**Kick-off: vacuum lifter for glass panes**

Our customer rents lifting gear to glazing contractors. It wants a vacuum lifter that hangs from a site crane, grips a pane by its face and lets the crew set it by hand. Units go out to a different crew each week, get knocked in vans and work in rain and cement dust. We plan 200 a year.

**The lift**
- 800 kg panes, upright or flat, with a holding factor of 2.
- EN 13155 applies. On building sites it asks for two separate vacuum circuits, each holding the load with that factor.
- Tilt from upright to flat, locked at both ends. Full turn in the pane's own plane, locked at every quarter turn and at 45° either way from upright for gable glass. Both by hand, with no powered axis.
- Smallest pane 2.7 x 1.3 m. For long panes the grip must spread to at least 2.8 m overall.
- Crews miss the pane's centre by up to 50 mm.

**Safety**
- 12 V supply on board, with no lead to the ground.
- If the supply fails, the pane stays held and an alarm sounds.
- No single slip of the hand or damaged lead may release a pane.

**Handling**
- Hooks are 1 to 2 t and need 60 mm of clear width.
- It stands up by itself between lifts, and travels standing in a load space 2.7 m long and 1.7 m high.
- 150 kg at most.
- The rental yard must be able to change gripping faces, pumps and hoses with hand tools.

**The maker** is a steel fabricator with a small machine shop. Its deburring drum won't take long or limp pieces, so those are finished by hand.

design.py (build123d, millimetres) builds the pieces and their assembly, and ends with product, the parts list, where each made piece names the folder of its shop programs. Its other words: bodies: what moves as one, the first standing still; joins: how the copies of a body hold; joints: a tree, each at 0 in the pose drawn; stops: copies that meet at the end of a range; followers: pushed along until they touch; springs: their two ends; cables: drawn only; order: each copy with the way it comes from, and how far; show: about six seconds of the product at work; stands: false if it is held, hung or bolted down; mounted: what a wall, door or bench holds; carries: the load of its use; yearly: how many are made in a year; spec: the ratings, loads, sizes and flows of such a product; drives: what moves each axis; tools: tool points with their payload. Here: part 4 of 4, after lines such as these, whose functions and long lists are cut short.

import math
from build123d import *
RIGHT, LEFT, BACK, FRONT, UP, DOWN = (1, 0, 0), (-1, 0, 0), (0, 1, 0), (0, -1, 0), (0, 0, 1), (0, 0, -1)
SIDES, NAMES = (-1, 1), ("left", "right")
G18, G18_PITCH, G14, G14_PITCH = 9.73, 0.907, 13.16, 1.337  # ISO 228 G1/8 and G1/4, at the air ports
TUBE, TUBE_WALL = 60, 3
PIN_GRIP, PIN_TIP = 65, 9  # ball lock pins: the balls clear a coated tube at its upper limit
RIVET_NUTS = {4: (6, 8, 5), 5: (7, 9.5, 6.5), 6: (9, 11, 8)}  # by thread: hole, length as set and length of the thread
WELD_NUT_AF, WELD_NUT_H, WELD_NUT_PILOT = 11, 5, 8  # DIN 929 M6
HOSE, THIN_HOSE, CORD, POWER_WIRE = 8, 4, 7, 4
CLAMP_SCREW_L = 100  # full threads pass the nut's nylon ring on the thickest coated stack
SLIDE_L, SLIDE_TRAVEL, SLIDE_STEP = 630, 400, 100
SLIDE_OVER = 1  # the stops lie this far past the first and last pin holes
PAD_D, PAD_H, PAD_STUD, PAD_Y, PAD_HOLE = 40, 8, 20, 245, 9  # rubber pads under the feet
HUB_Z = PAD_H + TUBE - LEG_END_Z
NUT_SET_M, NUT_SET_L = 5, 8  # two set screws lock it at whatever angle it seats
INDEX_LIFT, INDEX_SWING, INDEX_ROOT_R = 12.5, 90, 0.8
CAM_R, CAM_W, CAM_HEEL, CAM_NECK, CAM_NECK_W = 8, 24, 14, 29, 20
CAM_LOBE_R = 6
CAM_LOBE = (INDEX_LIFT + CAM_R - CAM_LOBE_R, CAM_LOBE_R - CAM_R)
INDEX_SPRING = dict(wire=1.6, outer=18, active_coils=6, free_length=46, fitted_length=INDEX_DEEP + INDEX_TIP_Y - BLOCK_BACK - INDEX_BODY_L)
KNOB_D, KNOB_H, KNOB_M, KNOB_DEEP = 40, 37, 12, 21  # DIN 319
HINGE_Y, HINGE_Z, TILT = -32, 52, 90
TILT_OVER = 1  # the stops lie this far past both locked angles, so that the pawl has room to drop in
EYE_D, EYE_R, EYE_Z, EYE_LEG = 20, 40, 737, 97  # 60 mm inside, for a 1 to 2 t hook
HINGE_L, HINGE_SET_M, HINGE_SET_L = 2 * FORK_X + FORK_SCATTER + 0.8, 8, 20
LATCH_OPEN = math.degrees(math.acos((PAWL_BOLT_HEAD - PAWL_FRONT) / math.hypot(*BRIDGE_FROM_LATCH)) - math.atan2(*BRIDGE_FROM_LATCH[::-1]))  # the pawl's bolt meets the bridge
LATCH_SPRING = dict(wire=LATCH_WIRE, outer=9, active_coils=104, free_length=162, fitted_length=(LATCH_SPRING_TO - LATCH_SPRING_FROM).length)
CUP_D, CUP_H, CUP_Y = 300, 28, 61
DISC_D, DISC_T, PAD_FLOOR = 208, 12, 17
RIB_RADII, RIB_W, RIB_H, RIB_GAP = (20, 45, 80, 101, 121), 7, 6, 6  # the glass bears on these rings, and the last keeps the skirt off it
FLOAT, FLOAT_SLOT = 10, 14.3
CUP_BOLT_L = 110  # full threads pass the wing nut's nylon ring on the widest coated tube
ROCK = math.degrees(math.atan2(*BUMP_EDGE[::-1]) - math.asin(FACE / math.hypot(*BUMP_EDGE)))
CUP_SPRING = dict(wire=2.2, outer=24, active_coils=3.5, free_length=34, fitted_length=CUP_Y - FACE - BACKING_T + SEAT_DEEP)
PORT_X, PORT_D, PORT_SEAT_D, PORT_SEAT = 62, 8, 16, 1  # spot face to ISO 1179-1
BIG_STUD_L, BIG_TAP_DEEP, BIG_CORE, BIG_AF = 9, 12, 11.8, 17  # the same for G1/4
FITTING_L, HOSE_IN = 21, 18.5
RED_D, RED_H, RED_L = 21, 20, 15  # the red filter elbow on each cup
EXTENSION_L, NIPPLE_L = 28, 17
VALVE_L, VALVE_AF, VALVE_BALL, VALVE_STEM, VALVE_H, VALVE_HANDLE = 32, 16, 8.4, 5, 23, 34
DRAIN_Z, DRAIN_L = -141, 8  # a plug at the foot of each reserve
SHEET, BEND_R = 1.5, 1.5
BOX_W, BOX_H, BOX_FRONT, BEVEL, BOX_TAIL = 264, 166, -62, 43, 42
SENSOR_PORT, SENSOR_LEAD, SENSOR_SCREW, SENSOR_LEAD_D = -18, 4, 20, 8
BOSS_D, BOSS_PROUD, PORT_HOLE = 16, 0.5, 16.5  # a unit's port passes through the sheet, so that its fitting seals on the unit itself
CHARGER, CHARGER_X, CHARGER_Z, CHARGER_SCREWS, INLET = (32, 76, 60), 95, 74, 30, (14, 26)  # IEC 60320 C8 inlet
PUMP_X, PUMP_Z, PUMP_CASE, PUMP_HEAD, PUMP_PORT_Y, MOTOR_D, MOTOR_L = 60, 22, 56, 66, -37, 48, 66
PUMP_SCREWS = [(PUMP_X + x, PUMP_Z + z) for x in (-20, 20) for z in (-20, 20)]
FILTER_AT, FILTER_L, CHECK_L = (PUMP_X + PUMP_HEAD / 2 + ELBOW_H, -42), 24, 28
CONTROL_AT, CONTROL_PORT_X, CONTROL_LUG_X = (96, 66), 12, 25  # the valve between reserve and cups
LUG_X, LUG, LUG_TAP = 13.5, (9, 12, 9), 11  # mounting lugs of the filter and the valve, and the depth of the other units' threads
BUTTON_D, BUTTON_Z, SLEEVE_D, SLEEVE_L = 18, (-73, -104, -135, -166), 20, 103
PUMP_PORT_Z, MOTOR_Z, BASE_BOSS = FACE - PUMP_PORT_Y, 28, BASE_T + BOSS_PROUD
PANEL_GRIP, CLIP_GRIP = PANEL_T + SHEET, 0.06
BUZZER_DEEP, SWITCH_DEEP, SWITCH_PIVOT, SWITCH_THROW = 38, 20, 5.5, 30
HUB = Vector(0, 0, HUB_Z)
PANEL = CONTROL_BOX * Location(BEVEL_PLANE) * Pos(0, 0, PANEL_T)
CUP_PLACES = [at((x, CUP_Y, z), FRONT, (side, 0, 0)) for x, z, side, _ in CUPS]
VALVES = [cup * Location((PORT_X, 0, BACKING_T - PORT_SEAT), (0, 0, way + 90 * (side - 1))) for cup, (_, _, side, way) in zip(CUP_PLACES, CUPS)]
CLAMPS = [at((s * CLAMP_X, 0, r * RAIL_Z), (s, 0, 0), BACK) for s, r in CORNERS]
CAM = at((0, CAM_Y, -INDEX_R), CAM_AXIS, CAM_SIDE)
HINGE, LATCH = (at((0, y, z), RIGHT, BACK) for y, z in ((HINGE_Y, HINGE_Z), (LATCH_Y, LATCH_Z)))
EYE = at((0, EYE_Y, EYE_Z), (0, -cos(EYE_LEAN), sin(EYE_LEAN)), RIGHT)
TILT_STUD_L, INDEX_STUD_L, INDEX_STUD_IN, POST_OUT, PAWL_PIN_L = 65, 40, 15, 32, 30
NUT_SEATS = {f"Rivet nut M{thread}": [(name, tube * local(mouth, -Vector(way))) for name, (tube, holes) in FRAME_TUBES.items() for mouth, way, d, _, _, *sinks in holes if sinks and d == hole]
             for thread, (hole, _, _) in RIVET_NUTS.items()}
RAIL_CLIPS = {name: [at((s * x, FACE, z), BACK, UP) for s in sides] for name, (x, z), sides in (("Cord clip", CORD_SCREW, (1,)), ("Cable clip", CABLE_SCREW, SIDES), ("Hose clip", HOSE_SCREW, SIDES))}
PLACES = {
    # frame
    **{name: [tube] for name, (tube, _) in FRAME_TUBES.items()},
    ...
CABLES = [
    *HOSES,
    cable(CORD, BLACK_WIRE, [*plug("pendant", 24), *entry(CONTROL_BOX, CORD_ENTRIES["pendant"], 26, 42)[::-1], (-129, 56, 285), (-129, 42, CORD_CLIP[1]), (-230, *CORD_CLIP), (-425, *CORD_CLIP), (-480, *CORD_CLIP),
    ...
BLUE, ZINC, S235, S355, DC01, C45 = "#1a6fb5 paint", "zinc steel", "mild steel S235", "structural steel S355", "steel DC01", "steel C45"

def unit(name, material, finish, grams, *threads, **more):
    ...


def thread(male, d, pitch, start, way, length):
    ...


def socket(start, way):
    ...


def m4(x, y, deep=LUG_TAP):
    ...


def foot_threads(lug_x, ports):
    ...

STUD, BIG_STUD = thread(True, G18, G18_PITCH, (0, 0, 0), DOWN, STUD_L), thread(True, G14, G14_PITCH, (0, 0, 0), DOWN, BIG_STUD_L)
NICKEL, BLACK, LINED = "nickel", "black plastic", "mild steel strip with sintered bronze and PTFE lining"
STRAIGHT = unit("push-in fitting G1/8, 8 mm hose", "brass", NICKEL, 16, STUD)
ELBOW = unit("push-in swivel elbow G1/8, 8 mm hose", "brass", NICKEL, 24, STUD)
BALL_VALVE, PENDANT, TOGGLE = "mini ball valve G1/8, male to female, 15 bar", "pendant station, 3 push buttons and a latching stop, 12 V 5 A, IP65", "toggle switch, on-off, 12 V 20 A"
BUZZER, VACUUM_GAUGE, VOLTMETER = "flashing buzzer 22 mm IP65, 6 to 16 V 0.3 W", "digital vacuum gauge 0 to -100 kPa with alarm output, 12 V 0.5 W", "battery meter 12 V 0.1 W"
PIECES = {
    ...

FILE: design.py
    # Screws at the hub, the latch, the slide stops, the cups and the pumps are set with thread locker, which also seals the cups' tapped holes.
    **{name: {"bought": size, "finish": ZINC} for size, names in {
        "ISO4762 M6x12": ("Box screw", "Floor screw"), "ISO4762 M6x16": ("Slide stop", "Base screw"), "ISO4762 M6x40": ("Spring post",), "ISO4762 M8x20": ("Cup screw",),
        f"ISO4762 M8x{CLAMP_SCREW_L}": ("Clamp screw",), "ISO4762 M10x16": ("Stop screw",), "ISO4762 M10x20": ("Spindle screw",), "ISO4762 M10x25": ("Hinge screw",), f"ISO4017 M10x{CUP_BOLT_L}": ("Cup bolt",),
        "ISO4017 M12x12": ("Pawl bolt",), "ISO7045 M3x8": ("Board screw",), "ISO7045 M4x8": ("Sensor screw", "Charger screw", "Wire clip screw"), "ISO7045 M4x12": ("Pump screw", "Clip screw"),
        "ISO7045 M5x6": ("Strap screw",), "ISO7045 M5x8": ("Lid screw", "Hood screw"), "ISO7045 M5x12": ("Tray screw", "Flange screw"),
        f"ISO4026 M5x{NUT_SET_L}": ("Nut set screw",), f"ISO4026 M8x{HINGE_SET_L}": ("Hinge set screw",),
        f"ROD M12x{INDEX_STUD_L}": ("Index stud",), f"ROD M12x{TILT_STUD_L}": ("Latch stud",), "ISO4032 M6": ("Post nut",), "ISO4032 M8": ("Foot nut",), "ISO7040 M8": ("Clamp nut",),
        "ISO4035 M12": ("Stud nut", "Lock nut"), "ISO4035 M12x1": ("Switch nut",), "ISO4035 M10x0.75": ("Breaker nut",), "ISO4032 M12": ("Shaft nut",),
        "ISO7089 M12": ("Shaft washer",), "CLINCH M5": ("Hood nut", "Lid nut", "Strap nut"), "STANDOFF M3x10": ("Standoff",)}.items() for name in names},
    **{f"Rivet nut M{d}": unit(f"knurled rivet nut M{d} with small countersunk head, for a 3 mm wall", "steel", ZINC, grams, thread(False, d, pitch, (0, 0, -RIVET_NUTS[d][1]), UP, RIVET_NUTS[d][2]))
       for d, pitch, grams in ((4, 0.7, 1.1), (5, 0.8, 1.6), (6, 1, 3.4))},
    "Weld nut": unit("hexagon weld nut DIN 929 M6", "steel", BLUE, 3, thread(False, 6, 1, (0, 0, 0), UP, WELD_NUT_H)),
    "Wing nut": unit("self-locking wing nut M10 with nylon insert", "steel", ZINC, 29, thread(False, 10, 1.5, (0, 0, 0), UP, 13)),
    "Port ring": {"bought": "ORING 14x2"},
    "Tube plug": unit("ribbed plug for square tube 60 x 60 x 3", "polyethylene", BLACK, 19),
    "Tube liner": unit("ribbed telescope sleeve for square tube 60 x 60 x 3, takes 50 x 50", "acetal (POM)", BLACK, 15),
    "Slide glider": unit("ribbed telescope glider for square tube 50 x 50 x 3, runs in 60 x 60 x 3", "acetal (POM)", BLACK, 42),
    "Lock pin": unit(f"ball lock pin 10 x {PIN_GRIP}, button head, stainless, 43 kN double shear", "stainless steel", "stainless steel", 60),
    "Foot pad": unit("rubber foot 40 x 8 with M8 x 20 stud", "rubber and steel", "black rubber", 24, thread(True, 8, 1.25, (0, 0, 0), UP, PAD_STUD)),
    "Main bush": unit("flanged composite bush 45 x 50 x 26", LINED, "steel", 88),
    "Hinge bush": unit("flanged composite bush 25 x 28 x 21.5", LINED, "steel", 24),
    "Latch bush": unit("flanged composite bush 16 x 18 x 12", LINED, "steel", 6),
    "Latch shim": unit("shim ring 16 x 22 x 1, steel, DIN 988", "steel", "steel", 1.4),
    "Grease nipple": unit("grease nipple DIN 71412 A M6", "steel", ZINC, 3, thread(True, 6, 1, (0, 0, 0), DOWN, 5.5)),
    "Cam pin": unit("slotted spring pin ISO 8752 5 x 24, heavy duty, 17.54 kN", "spring steel", "blackened steel", 2),
    "Pawl pin": unit("slotted spring pin ISO 8752 6 x 30, heavy duty, 26.04 kN", "spring steel", "blackened steel", 4),
    "Pad dowel": unit("slotted spring pin ISO 8752 6 x 14, stainless", "stainless steel", "stainless steel", 2),
    "Spring anchor": unit("grooved pin with neck DIN 1469 5 x 12", "steel", ZINC, 2),
    "Ball knob": unit("ball knob 40 mm, M12", "bakelite", "#c0201c plastic", 44, thread(False, KNOB_M, 1.75, (0, 0, 0), UP, KNOB_DEEP)),
    "Filter elbow": unit("swivel banjo vacuum filter G1/8, male to female, hexagon socket 5", "aluminium", "#b3202a paint", 22, STUD, socket((RED_L, 0, RED_H), LEFT)),
    "Extension": unit("extension G1/8 x 28, male to female", "brass", NICKEL, 18, STUD, socket((0, 0, EXTENSION_L), DOWN)),
    "Valve body": unit(BALL_VALVE, "brass", NICKEL, 45, STUD, socket((0, 0, VALVE_L), DOWN)),
    "Valve handle": unit(BALL_VALVE, "brass and PA6", BLACK, 6),
    "Cup fitting": STRAIGHT,
    "Manifold fitting": STRAIGHT,
    **{name: ELBOW for name in ("Manifold elbow", "Pump elbow", "Exhaust elbow", "Check elbow", "Reserve elbow", "Cups elbow")},
    "Nipple": unit("hexagon nipple G1/4 x 35, 400 bar", "steel", ZINC, 36, BIG_STUD, thread(True, G14, G14_PITCH, (0, 0, NIPPLE_L), UP, BIG_STUD_L)),  # set in thread sealant
    "Filter tee": unit("push-in swivel branch tee G1/8, 8 mm hose", "brass", NICKEL, 30, STUD),
    "Three-way": unit("push-in swivel fitting G1/4 with three outlets, 8 mm hose", "brass", NICKEL, 48, BIG_STUD),
    "Exhaust fitting": unit("push-in fitting G1/4 female, 8 mm hose", "brass", NICKEL, 24, thread(False, G14, G14_PITCH, (0, 0, 0), UP, BIG_STUD_L)),
    "Sensor elbow": unit("push-in swivel elbow G1/8, 4 mm hose", "brass", NICKEL, 19, STUD),
    "Drain plug": unit("taper plug R1/8 with hexagon socket, DIN 906", "brass", NICKEL, 4, thread(True, G18, G18_PITCH, (0, 0, 0), DOWN, DRAIN_L)),  # set in thread sealant
    "Union tee": unit("push-in union tee, 8 mm hose", "brass", NICKEL, 28),  # it hangs in its three hoses
    "Sensing tee": unit("push-in union tee, 8 mm run and 4 mm branch", "brass", NICKEL, 24),
    "Vacuum pump": unit("diaphragm vacuum pump 12 V 42 W, 30 l/min, -85 kPa", "aluminium and steel", "aluminium", 1050, *[socket((s * PUMP_HEAD / 2, 0, PUMP_PORT_Z), (-s, 0, 0)) for s in SIDES],
                        *[m4(x - PUMP_X, z - PUMP_Z) for x, z in PUMP_SCREWS]),
    "Silencer": unit("sintered exhaust silencer G1/4", "bronze", "brass", 16, BIG_STUD),
    "Air filter": unit("in-line vacuum filter G1/8 with hydrophobic membrane", "aluminium", "aluminium", 55, *foot_threads(LUG_X, [0]), socket((0, 0, FILTER_L), DOWN)),
    "Check valve": unit("check valve G1/8, male to female, opens at 2 kPa", "brass", NICKEL, 28, STUD, socket((0, 0, CHECK_L), DOWN)),
    "Control valve": unit("latching solenoid valve 3/2 for vacuum, G1/8, vent with silencer, 12 V 4.8 W pulse, set by polarity", "brass", BLACK, 230,
                          *foot_threads(CONTROL_LUG_X, [s * CONTROL_PORT_X for s in SIDES])),
    "Terminal block": unit("screw terminal block, 4 poles, 16 A", "PA6", "white plastic", 14, m4(0, 0)),
    "Grommet": unit("membrane grommet IP67 for a 14 hole, cable 5 to 7", "rubber EPDM", "black rubber", 1, flexible=True),
    "Small grommet": unit("membrane grommet IP67 for a 10 hole, cable 3 to 5", "rubber EPDM", "black rubber", 0.7, flexible=True),
    "Breather plug": unit("snap-in breather plug IP67 for a 13 hole", "rubber EPDM", BLUE, 1, flexible=True),
    "Inlet cap": unit("sealing cap for an IEC C8 inlet", "rubber EPDM", "black rubber", 2, flexible=True),
    "Snap bushing": unit("nylon snap bushing for a 12.7 hole, sheet to 3.2", "PA6", BLACK, 0.5, flexible=True),
    **{name: unit(f"nylon P-clip {d:g} mm, 10 wide, M4", "PA6", BLACK, 1) for name, d in (("Cord clip", CORD), ("Cable clip", CORD), ("Hose clip", HOSE), ("Wire clip", 2 * POWER_WIRE))},
    "Buzzer": unit(BUZZER, "PC", "#e0c030 plastic", 20, thread(True, 22, 1, (0, 0, 0), DOWN, 14)),
    "Buzzer nut": unit(BUZZER, "PA6", BLACK, 2, thread(False, 22, 1, (0, 0, 0), UP, 5)),
    "Vacuum gauge": unit(VACUUM_GAUGE, "ABS", "light grey plastic", 45),
    "Gauge clip": unit(VACUUM_GAUGE, "acetal (POM)", BLACK, 3),
    "Battery meter": unit(VOLTMETER, "ABS", "light grey plastic", 15),
    "Meter clip": unit(VOLTMETER, "acetal (POM)", BLACK, 2),
    "Main switch": unit(TOGGLE, "bakelite and brass", NICKEL, 22, thread(True, 12, 1, (0, 0, -PANEL_GRIP), UP, 12)),
    "Switch lever": unit(TOGGLE, "brass", NICKEL, 5),
    "Vacuum switch": unit("vacuum switch G1/8, closes at -72 kPa, opens at -75 kPa, 12 V 1 A", "stainless steel", "stainless steel", 140,
                          socket((0, SENSOR_PORT, -SHEET - BOSS_PROUD), UP), m4(0, SENSOR_SCREW, 9)),
    "Battery": unit("sealed lead-acid battery 12 V 9 Ah", "ABS and lead", BLACK, 2600),
    "Charger": unit("battery charger, class II, 100-240 V to 13.8 V 1.5 A, fused IEC C8 inlet", "PC", BLACK, 170, *[m4(0, s * CHARGER_SCREWS, 9) for s in SIDES]),
    "Breaker": unit("thermal circuit breaker 15 A, 32 V, self-resetting", "bakelite", BLACK, 18, thread(True, 10, 0.75, (0, 0, 0), DOWN, 9)),
    "Pendant case": unit(PENDANT, "ABS", "#f0582a plastic", 300),
    "Pendant sleeve": unit(PENDANT, "rubber", "black rubber", 30),
    "Suction button": unit(PENDANT, "ABS", "#9aa0b0 plastic", 3),
    "Stop button": unit(PENDANT, "ABS", "#d02018 plastic", 3),
    "Release button": unit(PENDANT, "ABS", "white plastic", 3),
}


def every(*names):
    return [f"{name}-{n + 1}" for name in names for n in range(len(PLACES[name]))]


def share(k, of, *names):
    """The copies that belong to the k-th of several like groups."""
    return [copy for name in names for n, copy in enumerate(every(name)) if n * of // len(PLACES[name]) == k]


def place_of(copy):
    name, number = copy.rsplit("-", 1)
    return PLACES[name][int(number) - 1]


def way_of(place, way=UP):
    """A direction of this place, in the product's axes."""
    return [round(v, 4) for v in (place * Pos(way)).position - place.position]


def spot(place, point=(0, 0, 0)):
    return [round(v, 3) for v in (place * Pos(point)).position]


def put(names, way=None, travel=60):
    """Steps that bring these copies in from one way, or each along its own Z."""
    ways = {}
    for copy in names:
        ways.setdefault(tuple(way or way_of(place_of(copy))), []).append(copy)
    return [{"put": group, "from": list(way), "travel": travel} for way, group in ways.items()]


def in_turn(*names, k=0, of=1, travel=60):
    """One kind after another, each along its own Z."""
    return [step for name in names for step in put(share(k, of, name), travel=travel)]


def built(name, steps, way, travel):
    return [{"group": name, "steps": steps}, {"put": ["@" + name], "from": list(way), "travel": travel}]


def joined(first, second, how):
    """Each copy of the first kind with the copy of the second that it belongs to."""
    ones, others = every(first), every(second)
    return [[copy, others[n * len(others) // len(ones)], how] for n, copy in enumerate(ones)]


CUP_KINDS = ("Cup disc", "Cup pad", "Backing plate", "Pad dowel", "Port ring", "Cup screw", "Cup spring", "Filter elbow", "Extension", "Valve body", "Cup fitting")
PENDANT_KINDS = ("Pendant case", "Pendant sleeve", "Suction button", "Stop button", "Release button")
CARRIERS = ["left crossbar"] * 2 + ["right crossbar"] * 2 + ["frame"] * 4
BODIES = {
    "arm": [*every("Arm tube", "Arm cap", "Lifting eye", "Fork cheek", "Fork bridge", "Latch bush", "Hinge pin", "End washer", "Hinge screw", "Hinge set screw", "Spring post", "Post nut", "Latch spring"), "Weld nut-5"],
    "latch": [*every("Latch shaft", "Latch shim", "Pawl", "Pawl pin", "Pawl bolt", "Latch lever", "Spring crank", "Spring anchor", "Shaft washer", "Shaft nut", "Lock nut", "Latch stud"), "Stud nut-2", "Stud nut-3", "Ball knob-2"],
    "hub": every("Hub block", "Main bush", "Hinge bush", "Stop screw", "Grease nipple", "Index spring"),
    "index pin": every("Index pin", "Cam pin"),
    "index lever": [*every("Index cam", "Index stud"), "Stud nut-1", "Ball knob-1"],
    **{f"{side} crossbar": [*share(k, 2, "Crossbar", "Slide tube", "Slide glider", "End plate", "Clamp plate", "Clamp screw", "Clamp nut"), *share(k, 3, "Tube plug"), *share(k, 4, "Pivot sleeve", "Cup bolt", "Wing nut")] for k, side in enumerate(NAMES)},
    **{f"{side} leg": share(k, 2, "Leg", "Foot", "Foot pad", "Foot nut") for k, side in enumerate(NAMES)},
    **{f"pin {n + 1}": [copy] for n, copy in enumerate(every("Lock pin"))},
    **{f"cup {k + 1}": share(k, 8, *CUP_KINDS) for k in range(8)},
    **{f"valve {k + 1}": share(k, 8, "Valve handle") for k in range(8)},
    "switch": every("Switch lever"),
    "pendant": every(*PENDANT_KINDS),
}
BODIES["frame"] = [copy for copy in every(*PLACES) if not any(copy in body for body in BODIES.values())]

JOINS = [
    *[[copy, rail, "weld"] for copy in every("Left upright", "Right upright", "Reserve upright", "Centre plate") for rail in every("Upper rail", "Lower rail")],
    *[["Centre plate-1", copy, "weld"] for copy in every("Left upright", "Right upright")],
    *[[copy, rail, "weld"] for k, rail in enumerate(every("Upper rail", "Lower rail")) for copy in share(k, 2, "Stub")],
    *joined("Port sleeve", "Reserve upright", "weld"), *[[nut, tube, "weld"] for nut, tube in zip(every("Weld nut"), [*every("Upper rail", "Lower rail") * 2, "Arm tube-1"])],
    *[[nut, f"{tube}-1", "crimp"] for name, seats in NUT_SEATS.items() for nut, (tube, _) in zip(every(name), seats)],  # knurled, and upset behind the wall
    *joined("Slide tube", "End plate", "weld"), *joined("Leg", "Foot", "weld"),
    *[[copy, "Arm tube-1", "weld"] for copy in every("Arm cap", "Lifting eye", "Fork cheek", "Fork bridge")], *joined("Fork cheek", "Fork bridge", "weld"),
    ["Box sides-1", "Control back-1", "weld"], ["Box sides-2", "Battery back-1", "weld"], ["Hood flange-1", "Pump hood-2", "weld"],
    # Bushes, spring pins and the grooved pin are sold oversize, and are drawn as fitted
    *joined("Main bush", "Hub block", "press"), *joined("Hinge bush", "Hub block", "press"), *joined("Latch bush", "Fork cheek", "press"),
    ["Cam pin-1", "Index pin-1", "press"], ["Pawl pin-1", "Pawl-1", "press"], ["Pawl pin-1", "Latch shaft-1", "press"], ["Spring anchor-1", "Spring crank-1", "press"],
    *[[plug, tube, "press"] for plug, tube in zip(every("Tube plug"), ("Crossbar-1", "Crossbar-1", "Crossbar-2", "Crossbar-2", "Stub-1", "Stub-2"))],
    *joined("Slide glider", "Slide tube", "press"), *[[liner, tube, "press"] for liner, tube in zip(every("Tube liner"), [*every("Upper rail", "Lower rail") * 2, "Stub-3", "Stub-4"])],
    *joined("Hood nut", "Pump base", "press"), *joined("Lid nut", "Box sides", "press"), *joined("Strap nut", "Battery back", "press"), *joined("Standoff", "Control back", "press"),
    ["Lid gasket-1", "Control lid-1", "glue"], ["Lid gasket-2", "Battery lid-1", "glue"], *joined("Inlet cap", "Charger", "press"),
    *joined("Snap bushing", "Pump base", "snap"), *joined("Cup pad", "Cup disc", "overmould"), *joined("Pad dowel", "Backing plate", "press"),
    *joined("Gauge clip", "Vacuum gauge", "press"), *joined("Meter clip", "Battery meter", "press"),
]

PIN_OUT, LEG_OUT, SLIDE_ENDS = PIN_GRIP + PIN_TIP - TUBE_WALL, 150, [-SLIDE_OVER, SLIDE_TRAVEL + SLIDE_OVER]
OPEN_LATCH, OPEN_INDEX = {"tilt latch": LATCH_OPEN}, {"index lever": INDEX_SWING}
JOINTS = [
    # The pawl locks at 0 on the block's ledge, and at 90 in the groove of the spindle nut; only the first pair is named
    {"name": "tilt", "type": "hinge", "on": "arm", "moves": "hub", "at": spot(HINGE), "axis": LEFT, "range": [-TILT_OVER, TILT + TILT_OVER], "after": OPEN_LATCH, "holds_by": ["Pawl-1", "Hub block-1"]},
    {"name": "tilt latch", "type": "hinge", "on": "arm", "moves": "latch", "at": spot(LATCH), "axis": LEFT, "range": [0, LATCH_OPEN]},
    {"name": "rotation", "type": "hinge", "on": "hub", "moves": "frame", "at": list(HUB), "axis": BACK, "after": OPEN_INDEX, "holds_by": ["Index pin-1", "Centre plate-1"]},
    {"name": "index", "type": "slide", "on": "hub", "moves": "index pin", "at": spot(CAM), "axis": FRONT, "range": [0, math.hypot(*CAM_LOBE) + CAM_LOBE_R - CAM_R]},
    {"name": "index lever", "type": "hinge", "on": "index pin", "moves": "index lever", "at": spot(CAM), "axis": way_of(CAM, DOWN), "range": [0, INDEX_SWING], "holds_by": ["Index cam-1", "Hub block-1"]},
    *[{"name": f"{side} slide", "type": "slide", "on": "frame", "moves": f"{side} crossbar", "at": spot(CLAMPS[2 * k]), "axis": [SIDES[k], 0, 0], "range": SLIDE_ENDS,
       "after": {f"pin {2 * k + n}": PIN_OUT for n in (1, 2)}, "holds_by": [f"Lock pin-{2 * k + 1}", f"Slide tube-{2 * k + 1}"]} for k, side in enumerate(NAMES)],
    *[{"name": f"pin {n + 1}", "type": "slide", "on": "frame", "moves": f"pin {n + 1}", "at": spot(place), "axis": way_of(place), "range": [0, PIN_OUT], "comes_out": True} for n, place in enumerate(PLACES["Lock pin"])],
    # Unpinned, the legs are pulled out and put aside before a lift.
    *[{"name": f"{side} leg", "type": "slide", "on": "frame", "moves": f"{side} leg", "at": spot(PLACES["Leg"][k]), "axis": DOWN, "range": [0, LEG_OUT], "loose": True,
       "after": {f"pin {k + 5}": PIN_OUT}} for k, side in enumerate(NAMES)],
    *[{"name": f"cup {k + 1}", "type": "turn-slide", "on": carrier, "moves": f"cup {k + 1}", "at": spot(cup, (0, 0, CUP_Y)), "axis": FRONT, "about": RIGHT,
       "range": {"slide": [0, FLOAT], "turn": [-ROCK, ROCK]}} for k, (cup, carrier) in enumerate(zip(CUP_PLACES, CARRIERS))],
    *[{"name": f"valve {k + 1}", "type": "hinge", "on": f"cup {k + 1}", "moves": f"valve {k + 1}", "at": spot(place), "axis": FRONT, "range": [0, 90],
       "holds_by": [f"Valve handle-{k + 1}", f"Valve body-{k + 1}"]} for k, place in enumerate(PLACES["Valve handle"])],
    {"name": "main switch", "type": "hinge", "on": "frame", "moves": "switch", "at": spot(PLACES["Switch lever"][0]), "axis": way_of(PANEL, FRONT), "range": [0, SWITCH_THROW], "holds_by": ["Switch lever-1", "Main switch-1"]},
    {"name": "pendant", "type": "hinge", "on": "frame", "moves": "pendant", "at": spot(PLACES["Pendant sleeve"][0], (0, 0, SLEEVE_L)), "axis": BACK, "slack": True},  # it dangles on its cord
]
STOPS = [
    *[{"joint": "tilt", "at": angle, "between": ["Stop screw-2", "Fork cheek-2"]} for angle in (-TILT_OVER, TILT + TILT_OVER)],
    {"joint": "tilt latch", "at": 0, "between": ["Pawl-1", "Arm tube-1"]}, {"joint": "tilt latch", "at": LATCH_OPEN, "between": ["Pawl bolt-1", "Fork bridge-1"]},
    *[{"joint": "index lever", "at": angle, "between": ["Index cam-1", "Index pin-1"]} for angle in (0, INDEX_SWING)],
    *[{"joint": f"{side} slide", "at": end, "between": [f"Slide stop-{2 * k + 1}", f"Slide tube-{2 * k + 1}"]} for k, side in enumerate(NAMES) for end in SLIDE_ENDS],
]


def seated(copy, start, end, spring):
    return {"copy": copy, "from": [start, spot(place_of(copy))], "to": [end, spot(place_of(copy), (0, 0, spring["fitted_length"]))]}


SPRINGS = [seated("Latch spring-1", "latch", "arm", LATCH_SPRING), seated("Index spring-1", "index pin", "hub", INDEX_SPRING),
           *[seated(copy, f"cup {k + 1}", carrier, CUP_SPRING) for k, carrier in enumerate(CARRIERS) for copy in share(k, 8, "Cup spring")]]


def cup_steps(k):
    """A cup is built up on the bench, offered to its tube from behind, and pinned."""
    parts = [*in_turn("Cup disc", k=k, of=8), *put(share(k, 8, "Cup pad"), BACK), *in_turn("Port ring", k=k, of=8), *built(f"backing {k + 1}", in_turn("Backing plate", "Pad dowel", k=k, of=8), FRONT, 60),
             *in_turn("Cup screw", "Filter elbow", "Extension", k=k, of=8),
             *put(share(k, 8, "Valve body", "Valve handle"), way_of(VALVES[k], RIGHT)), *in_turn("Cup fitting", "Cup spring", k=k, of=8)]
    return [*built(f"cup {k + 1}", parts, BACK, 100), *in_turn("Pivot sleeve", "Cup bolt", "Wing nut", k=k, of=8, travel=CUP_BOLT_L + 5)]


def crossbar_steps(k):
    out = (SIDES[k], 0, 0)
    slides = [step for n in (2 * k, 2 * k + 1) for step in built(f"slide {n + 1}", [
        *put(share(n, 4, "Slide tube"), out), *in_turn("End plate", k=n, of=4), *put(share(n, 6, "Tube liner"), (-SIDES[k], 0, 0), SLIDE_L + 10), *in_turn("Slide glider", k=n, of=4)], out, SLIDE_L + 20)]
    return [*slides, *put(share(k, 2, "Crossbar"), out), *in_turn("Clamp plate", k=k, of=2), *in_turn("Clamp screw", k=k, of=2, travel=CLAMP_SCREW_L + 5), *in_turn("Clamp nut", k=k, of=2)]


def leg_steps(k):
    return built(f"{NAMES[k]} leg", [*put(share(k, 2, "Foot"), DOWN), *put(share(k, 2, "Leg"), UP), *put(share(k, 2, "Foot pad"), DOWN), *in_turn("Foot nut", k=k, of=2, travel=20)], DOWN, 160)


def pump_steps(k):
    parts = [*put(share(k, 2, "Pump base"), BACK), *in_turn("Hood nut", k=k, of=2, travel=10), *in_turn("Snap bushing", k=k, of=2),
             *in_turn("Vacuum pump", "Terminal block", "Air filter", "Control valve", "Pump screw", "Exhaust fitting", "Silencer", "Pump elbow", "Exhaust elbow", "Check valve", "Check elbow",
                      "Reserve elbow", "Cups elbow", "Filter tee", k=k, of=2)]
    return [*built(f"{NAMES[k]} pump", parts, BACK, 120), *in_turn("Base screw", k=k, of=2)]


def air_steps(k):
    inward = (-SIDES[k], 0, 0)
    return [*in_turn("Drain plug", "Three-way", "Nipple", k=k, of=2, travel=20), *put(share(k, 2, "Manifold"), inward, 20), *in_turn("Manifold elbow", "Manifold fitting", k=k, of=2, travel=20)]


PANEL_IN = way_of(PANEL, DOWN)
FRAME_STEPS = [*put(every("Lower rail"), DOWN), *put(every("Left upright", "Right upright", "Reserve upright"), UP), *put(every("Upper rail"), UP), *put(every("Centre plate"), BACK),
               *put(share(0, 2, "Stub"), UP), *put(share(1, 2, "Stub"), DOWN), *in_turn("Port sleeve", travel=70), *put(every("Weld nut")[:4])]
HUB_STEPS = [*in_turn("Hub block", "Main bush", "Hinge bush", "Grease nipple"), *put(every("Index spring"), BACK, 80), *put(every("Index pin"), BACK, 110), *put(every("Index cam"), FRONT),
             *in_turn("Cam pin", "Index stud"), *put(["Stud nut-1"]), *put(["Ball knob-1"])]
ARM_STEPS = [*put(every("Arm tube"), UP), *put(every("Arm cap"), UP), *put(every("Lifting eye"), UP, 100), *put(["Fork cheek-1"], LEFT), *put(["Fork cheek-2"], RIGHT), *put(["Weld nut-5"]), *in_turn("Fork bridge", "Latch bush"),
             *built("pawl", in_turn("Pawl", "Pawl bolt"), BACK, 140), *put(every("Latch shaft"), RIGHT, 160), *in_turn("Pawl pin", "Latch shim", "Latch lever"), *put(every("Spring crank"), LEFT),
             *in_turn("Spring anchor", "Shaft washer"), *[step for nut in every("Shaft nut") for step in put([nut])], *in_turn("Lock nut", "Latch stud"),
             *put(["Stud nut-2"], travel=70), *put(["Stud nut-3"]), *put(["Ball knob-2"]), *in_turn("Post nut", "Spring post"), *put(every("Latch spring"), LEFT)]
OUT_OF_BOX = [[0, 0, -45], [0, -150, 0]]
LEVER_IN = Vector(way_of(PLACES["Switch lever"][0], DOWN))


def sides_steps(k, way):
    return built(f"box sides {k + 1}", [*put(share(k, 2, "Box sides"), FRONT), *in_turn("Lid nut", k=k, of=2, travel=100)], way, 180)


CONTROL_STEPS = [*put(every("Control back"), BACK), *put(every("Standoff"), BACK), *sides_steps(0, DOWN), *in_turn("Grommet"), *put(every("Small grommet")[:-2]),
                 *in_turn("Panel", "Buzzer", "Vacuum gauge", "Battery meter"), {"put": every("Buzzer nut", "Gauge clip", "Meter clip"), "path": [list(Vector(PANEL_IN) * 45), *OUT_OF_BOX]},
                 {"put": every("Main switch", "Switch lever"), "path": [list(Vector(PANEL_IN) * 12), list(LEVER_IN * 24), [-10, 0, 0], *OUT_OF_BOX]},
                 {"put": every("Switch nut"), "path": [list(Vector(PANEL_IN) * -10), list(LEVER_IN * -30)]}, *in_turn("Relay board", "Board screw", travel=100)]
BATTERY_STEPS = [*put(every("Battery back"), BACK), *in_turn("Strap nut"), *sides_steps(1, UP), *put(every("Small grommet")[-2:]),
                 *in_turn("Breaker", "Breaker nut", "Charger", "Charger screw", "Inlet cap", travel=100)]
ORDER = [
    *FRAME_STEPS, *in_turn(*NUT_SEATS, travel=20), *put(every("Tube liner")[4:]), *[step for k in (0, 1) for step in leg_steps(k)], *put(every("Lock pin")[4:], travel=80),
    *put(every("Spindle"), BACK, 130), *in_turn("Spindle screw"), *built("hub", HUB_STEPS, FRONT, 120), *in_turn("Spindle nut", "Nut set screw"),
    *built("control box", CONTROL_STEPS, BACK, 140), *built("battery box", BATTERY_STEPS, BACK, 140), *in_turn("Box screw", "Tray", "Tray screw", travel=70),
    *in_turn("Floor screw", "Breather plug", travel=BOX_H + 20),
    *built("control lid", [*in_turn("Control lid", "Vacuum switch", "Sensor screw", "Sensor elbow"), *put(["Lid gasket-1"], BACK)], FRONT, 60), *in_turn("Lid screw", of=2),
    *[step for k in (0, 1) for step in (*pump_steps(k), *air_steps(k))],
    *put(["Pump hood-1"], FRONT, 100), *built("right hood", [*put(["Pump hood-2"], FRONT), *put(every("Hood flange"), LEFT)], FRONT, 100), *in_turn("Hood screw", "Flange screw", travel=20),
    {"group": "arm", "steps": ARM_STEPS}, {"put": ["@arm"], "path": [[0, 0, 16], [0, -140, 0]]},
    *in_turn("Hinge pin", travel=95), *in_turn("End washer", "Hinge screw", "Stop screw", "Hinge set screw", travel=70),
    *[step for k in (0, 1) for step in crossbar_steps(k)], *in_turn("Slide stop", "Tube plug"), *put(every("Lock pin")[:4], travel=80),
    *[step for k in range(8) for step in cup_steps(k)],
    *in_turn(*RAIL_CLIPS, "Clip screw", "Wire clip", "Wire clip screw", travel=20), *put(every("Union tee", "Sensing tee"), BACK), *put(every(*PENDANT_KINDS), FRONT),
    *in_turn("Battery", "Battery strap", "Strap screw", travel=100), *built("battery lid", [*in_turn("Battery lid"), *put(["Lid gasket-2"], BACK)], FRONT, 60), *in_turn("Lid screw", k=1, of=2),
]
SHOW = [
    {"move": {**{f"valve {k + 1}": 90 for k in range(8)}, "main switch": SWITCH_THROW, **{f"pin {n + 1}": PIN_OUT for n in range(4)}}, "seconds": 0.4},
    {"move": {"left slide": SLIDE_TRAVEL, "right slide": SLIDE_TRAVEL}, "seconds": 1},
    {"move": {"left slide": 0, "right slide": 0}, "seconds": 0.8},
    {"move": {**{f"pin {n + 1}": 0 for n in range(4)}, **{f"cup {k + 1}.slide": FLOAT for k in range(8)}}, "seconds": 0.3},
    {"move": OPEN_INDEX, "seconds": 0.3}, {"move": {"rotation": 90}, "seconds": 1.2}, {"move": {"rotation": 0}, "seconds": 1}, {"move": {"index lever": 0}, "seconds": 0.3},
    {"move": OPEN_LATCH, "seconds": 0.3}, {"move": {"tilt": TILT}, "seconds": 1.4}, {"move": {"tilt latch": 0}, "seconds": 0.3},
]
PAYLOAD, GLASS_Y = 800, CUP_Y + PAD_FLOOR + RIB_H

product = {
    "name": "H-frame vacuum glass lifter, 8 cups, 800 kg",
    "yearly": 200,
    "pieces": PIECES,
    "bodies": BODIES,
    "joins": JOINS,
    "joints": JOINTS,
    "stops": STOPS,
    "followers": [{"joint": "index", "between": ["Index cam-1", "Hub block-1"], "toward": -1}],
    "springs": SPRINGS,
    "cables": CABLES,
    "order": ORDER,
    "show": SHOW,
    "stands": False,  # at work it hangs from a crane hook; the legs are for parking
    "mounted": ["Lifting eye-1"],
    "drives": [],
    "tools": [{"on": "Centre plate-1", "at": [0, GLASS_Y, HUB_Z], "payload_kg": PAYLOAD}],
    # On the hook it leans until the glass hangs under the eye.
    "carries": [{"on": every("Cup disc"), "newtons": round(9.81 * PAYLOAD), "way": list((HUB + (0, GLASS_Y, 0) - (EYE * Pos(0, EYE_R)).position).normalized())}],
    "spec": {"grams": 120000,
             "volts": 12, "watts": 95,
             "flows": [{"of": "air", "bar": 0.7, "in": spot(CUP_PLACES[k], (PORT_X, 0, 2 - PAD_FLOOR)), "out": spot(PLACES["Cup fitting"][k], (0, 0, FITTING_L - 3)),
                        "open": {f"valve {k + 1}": 90}, "shut": {f"valve {k + 1}": 0}, "bore": 4} for k in (0, 7)]},
}
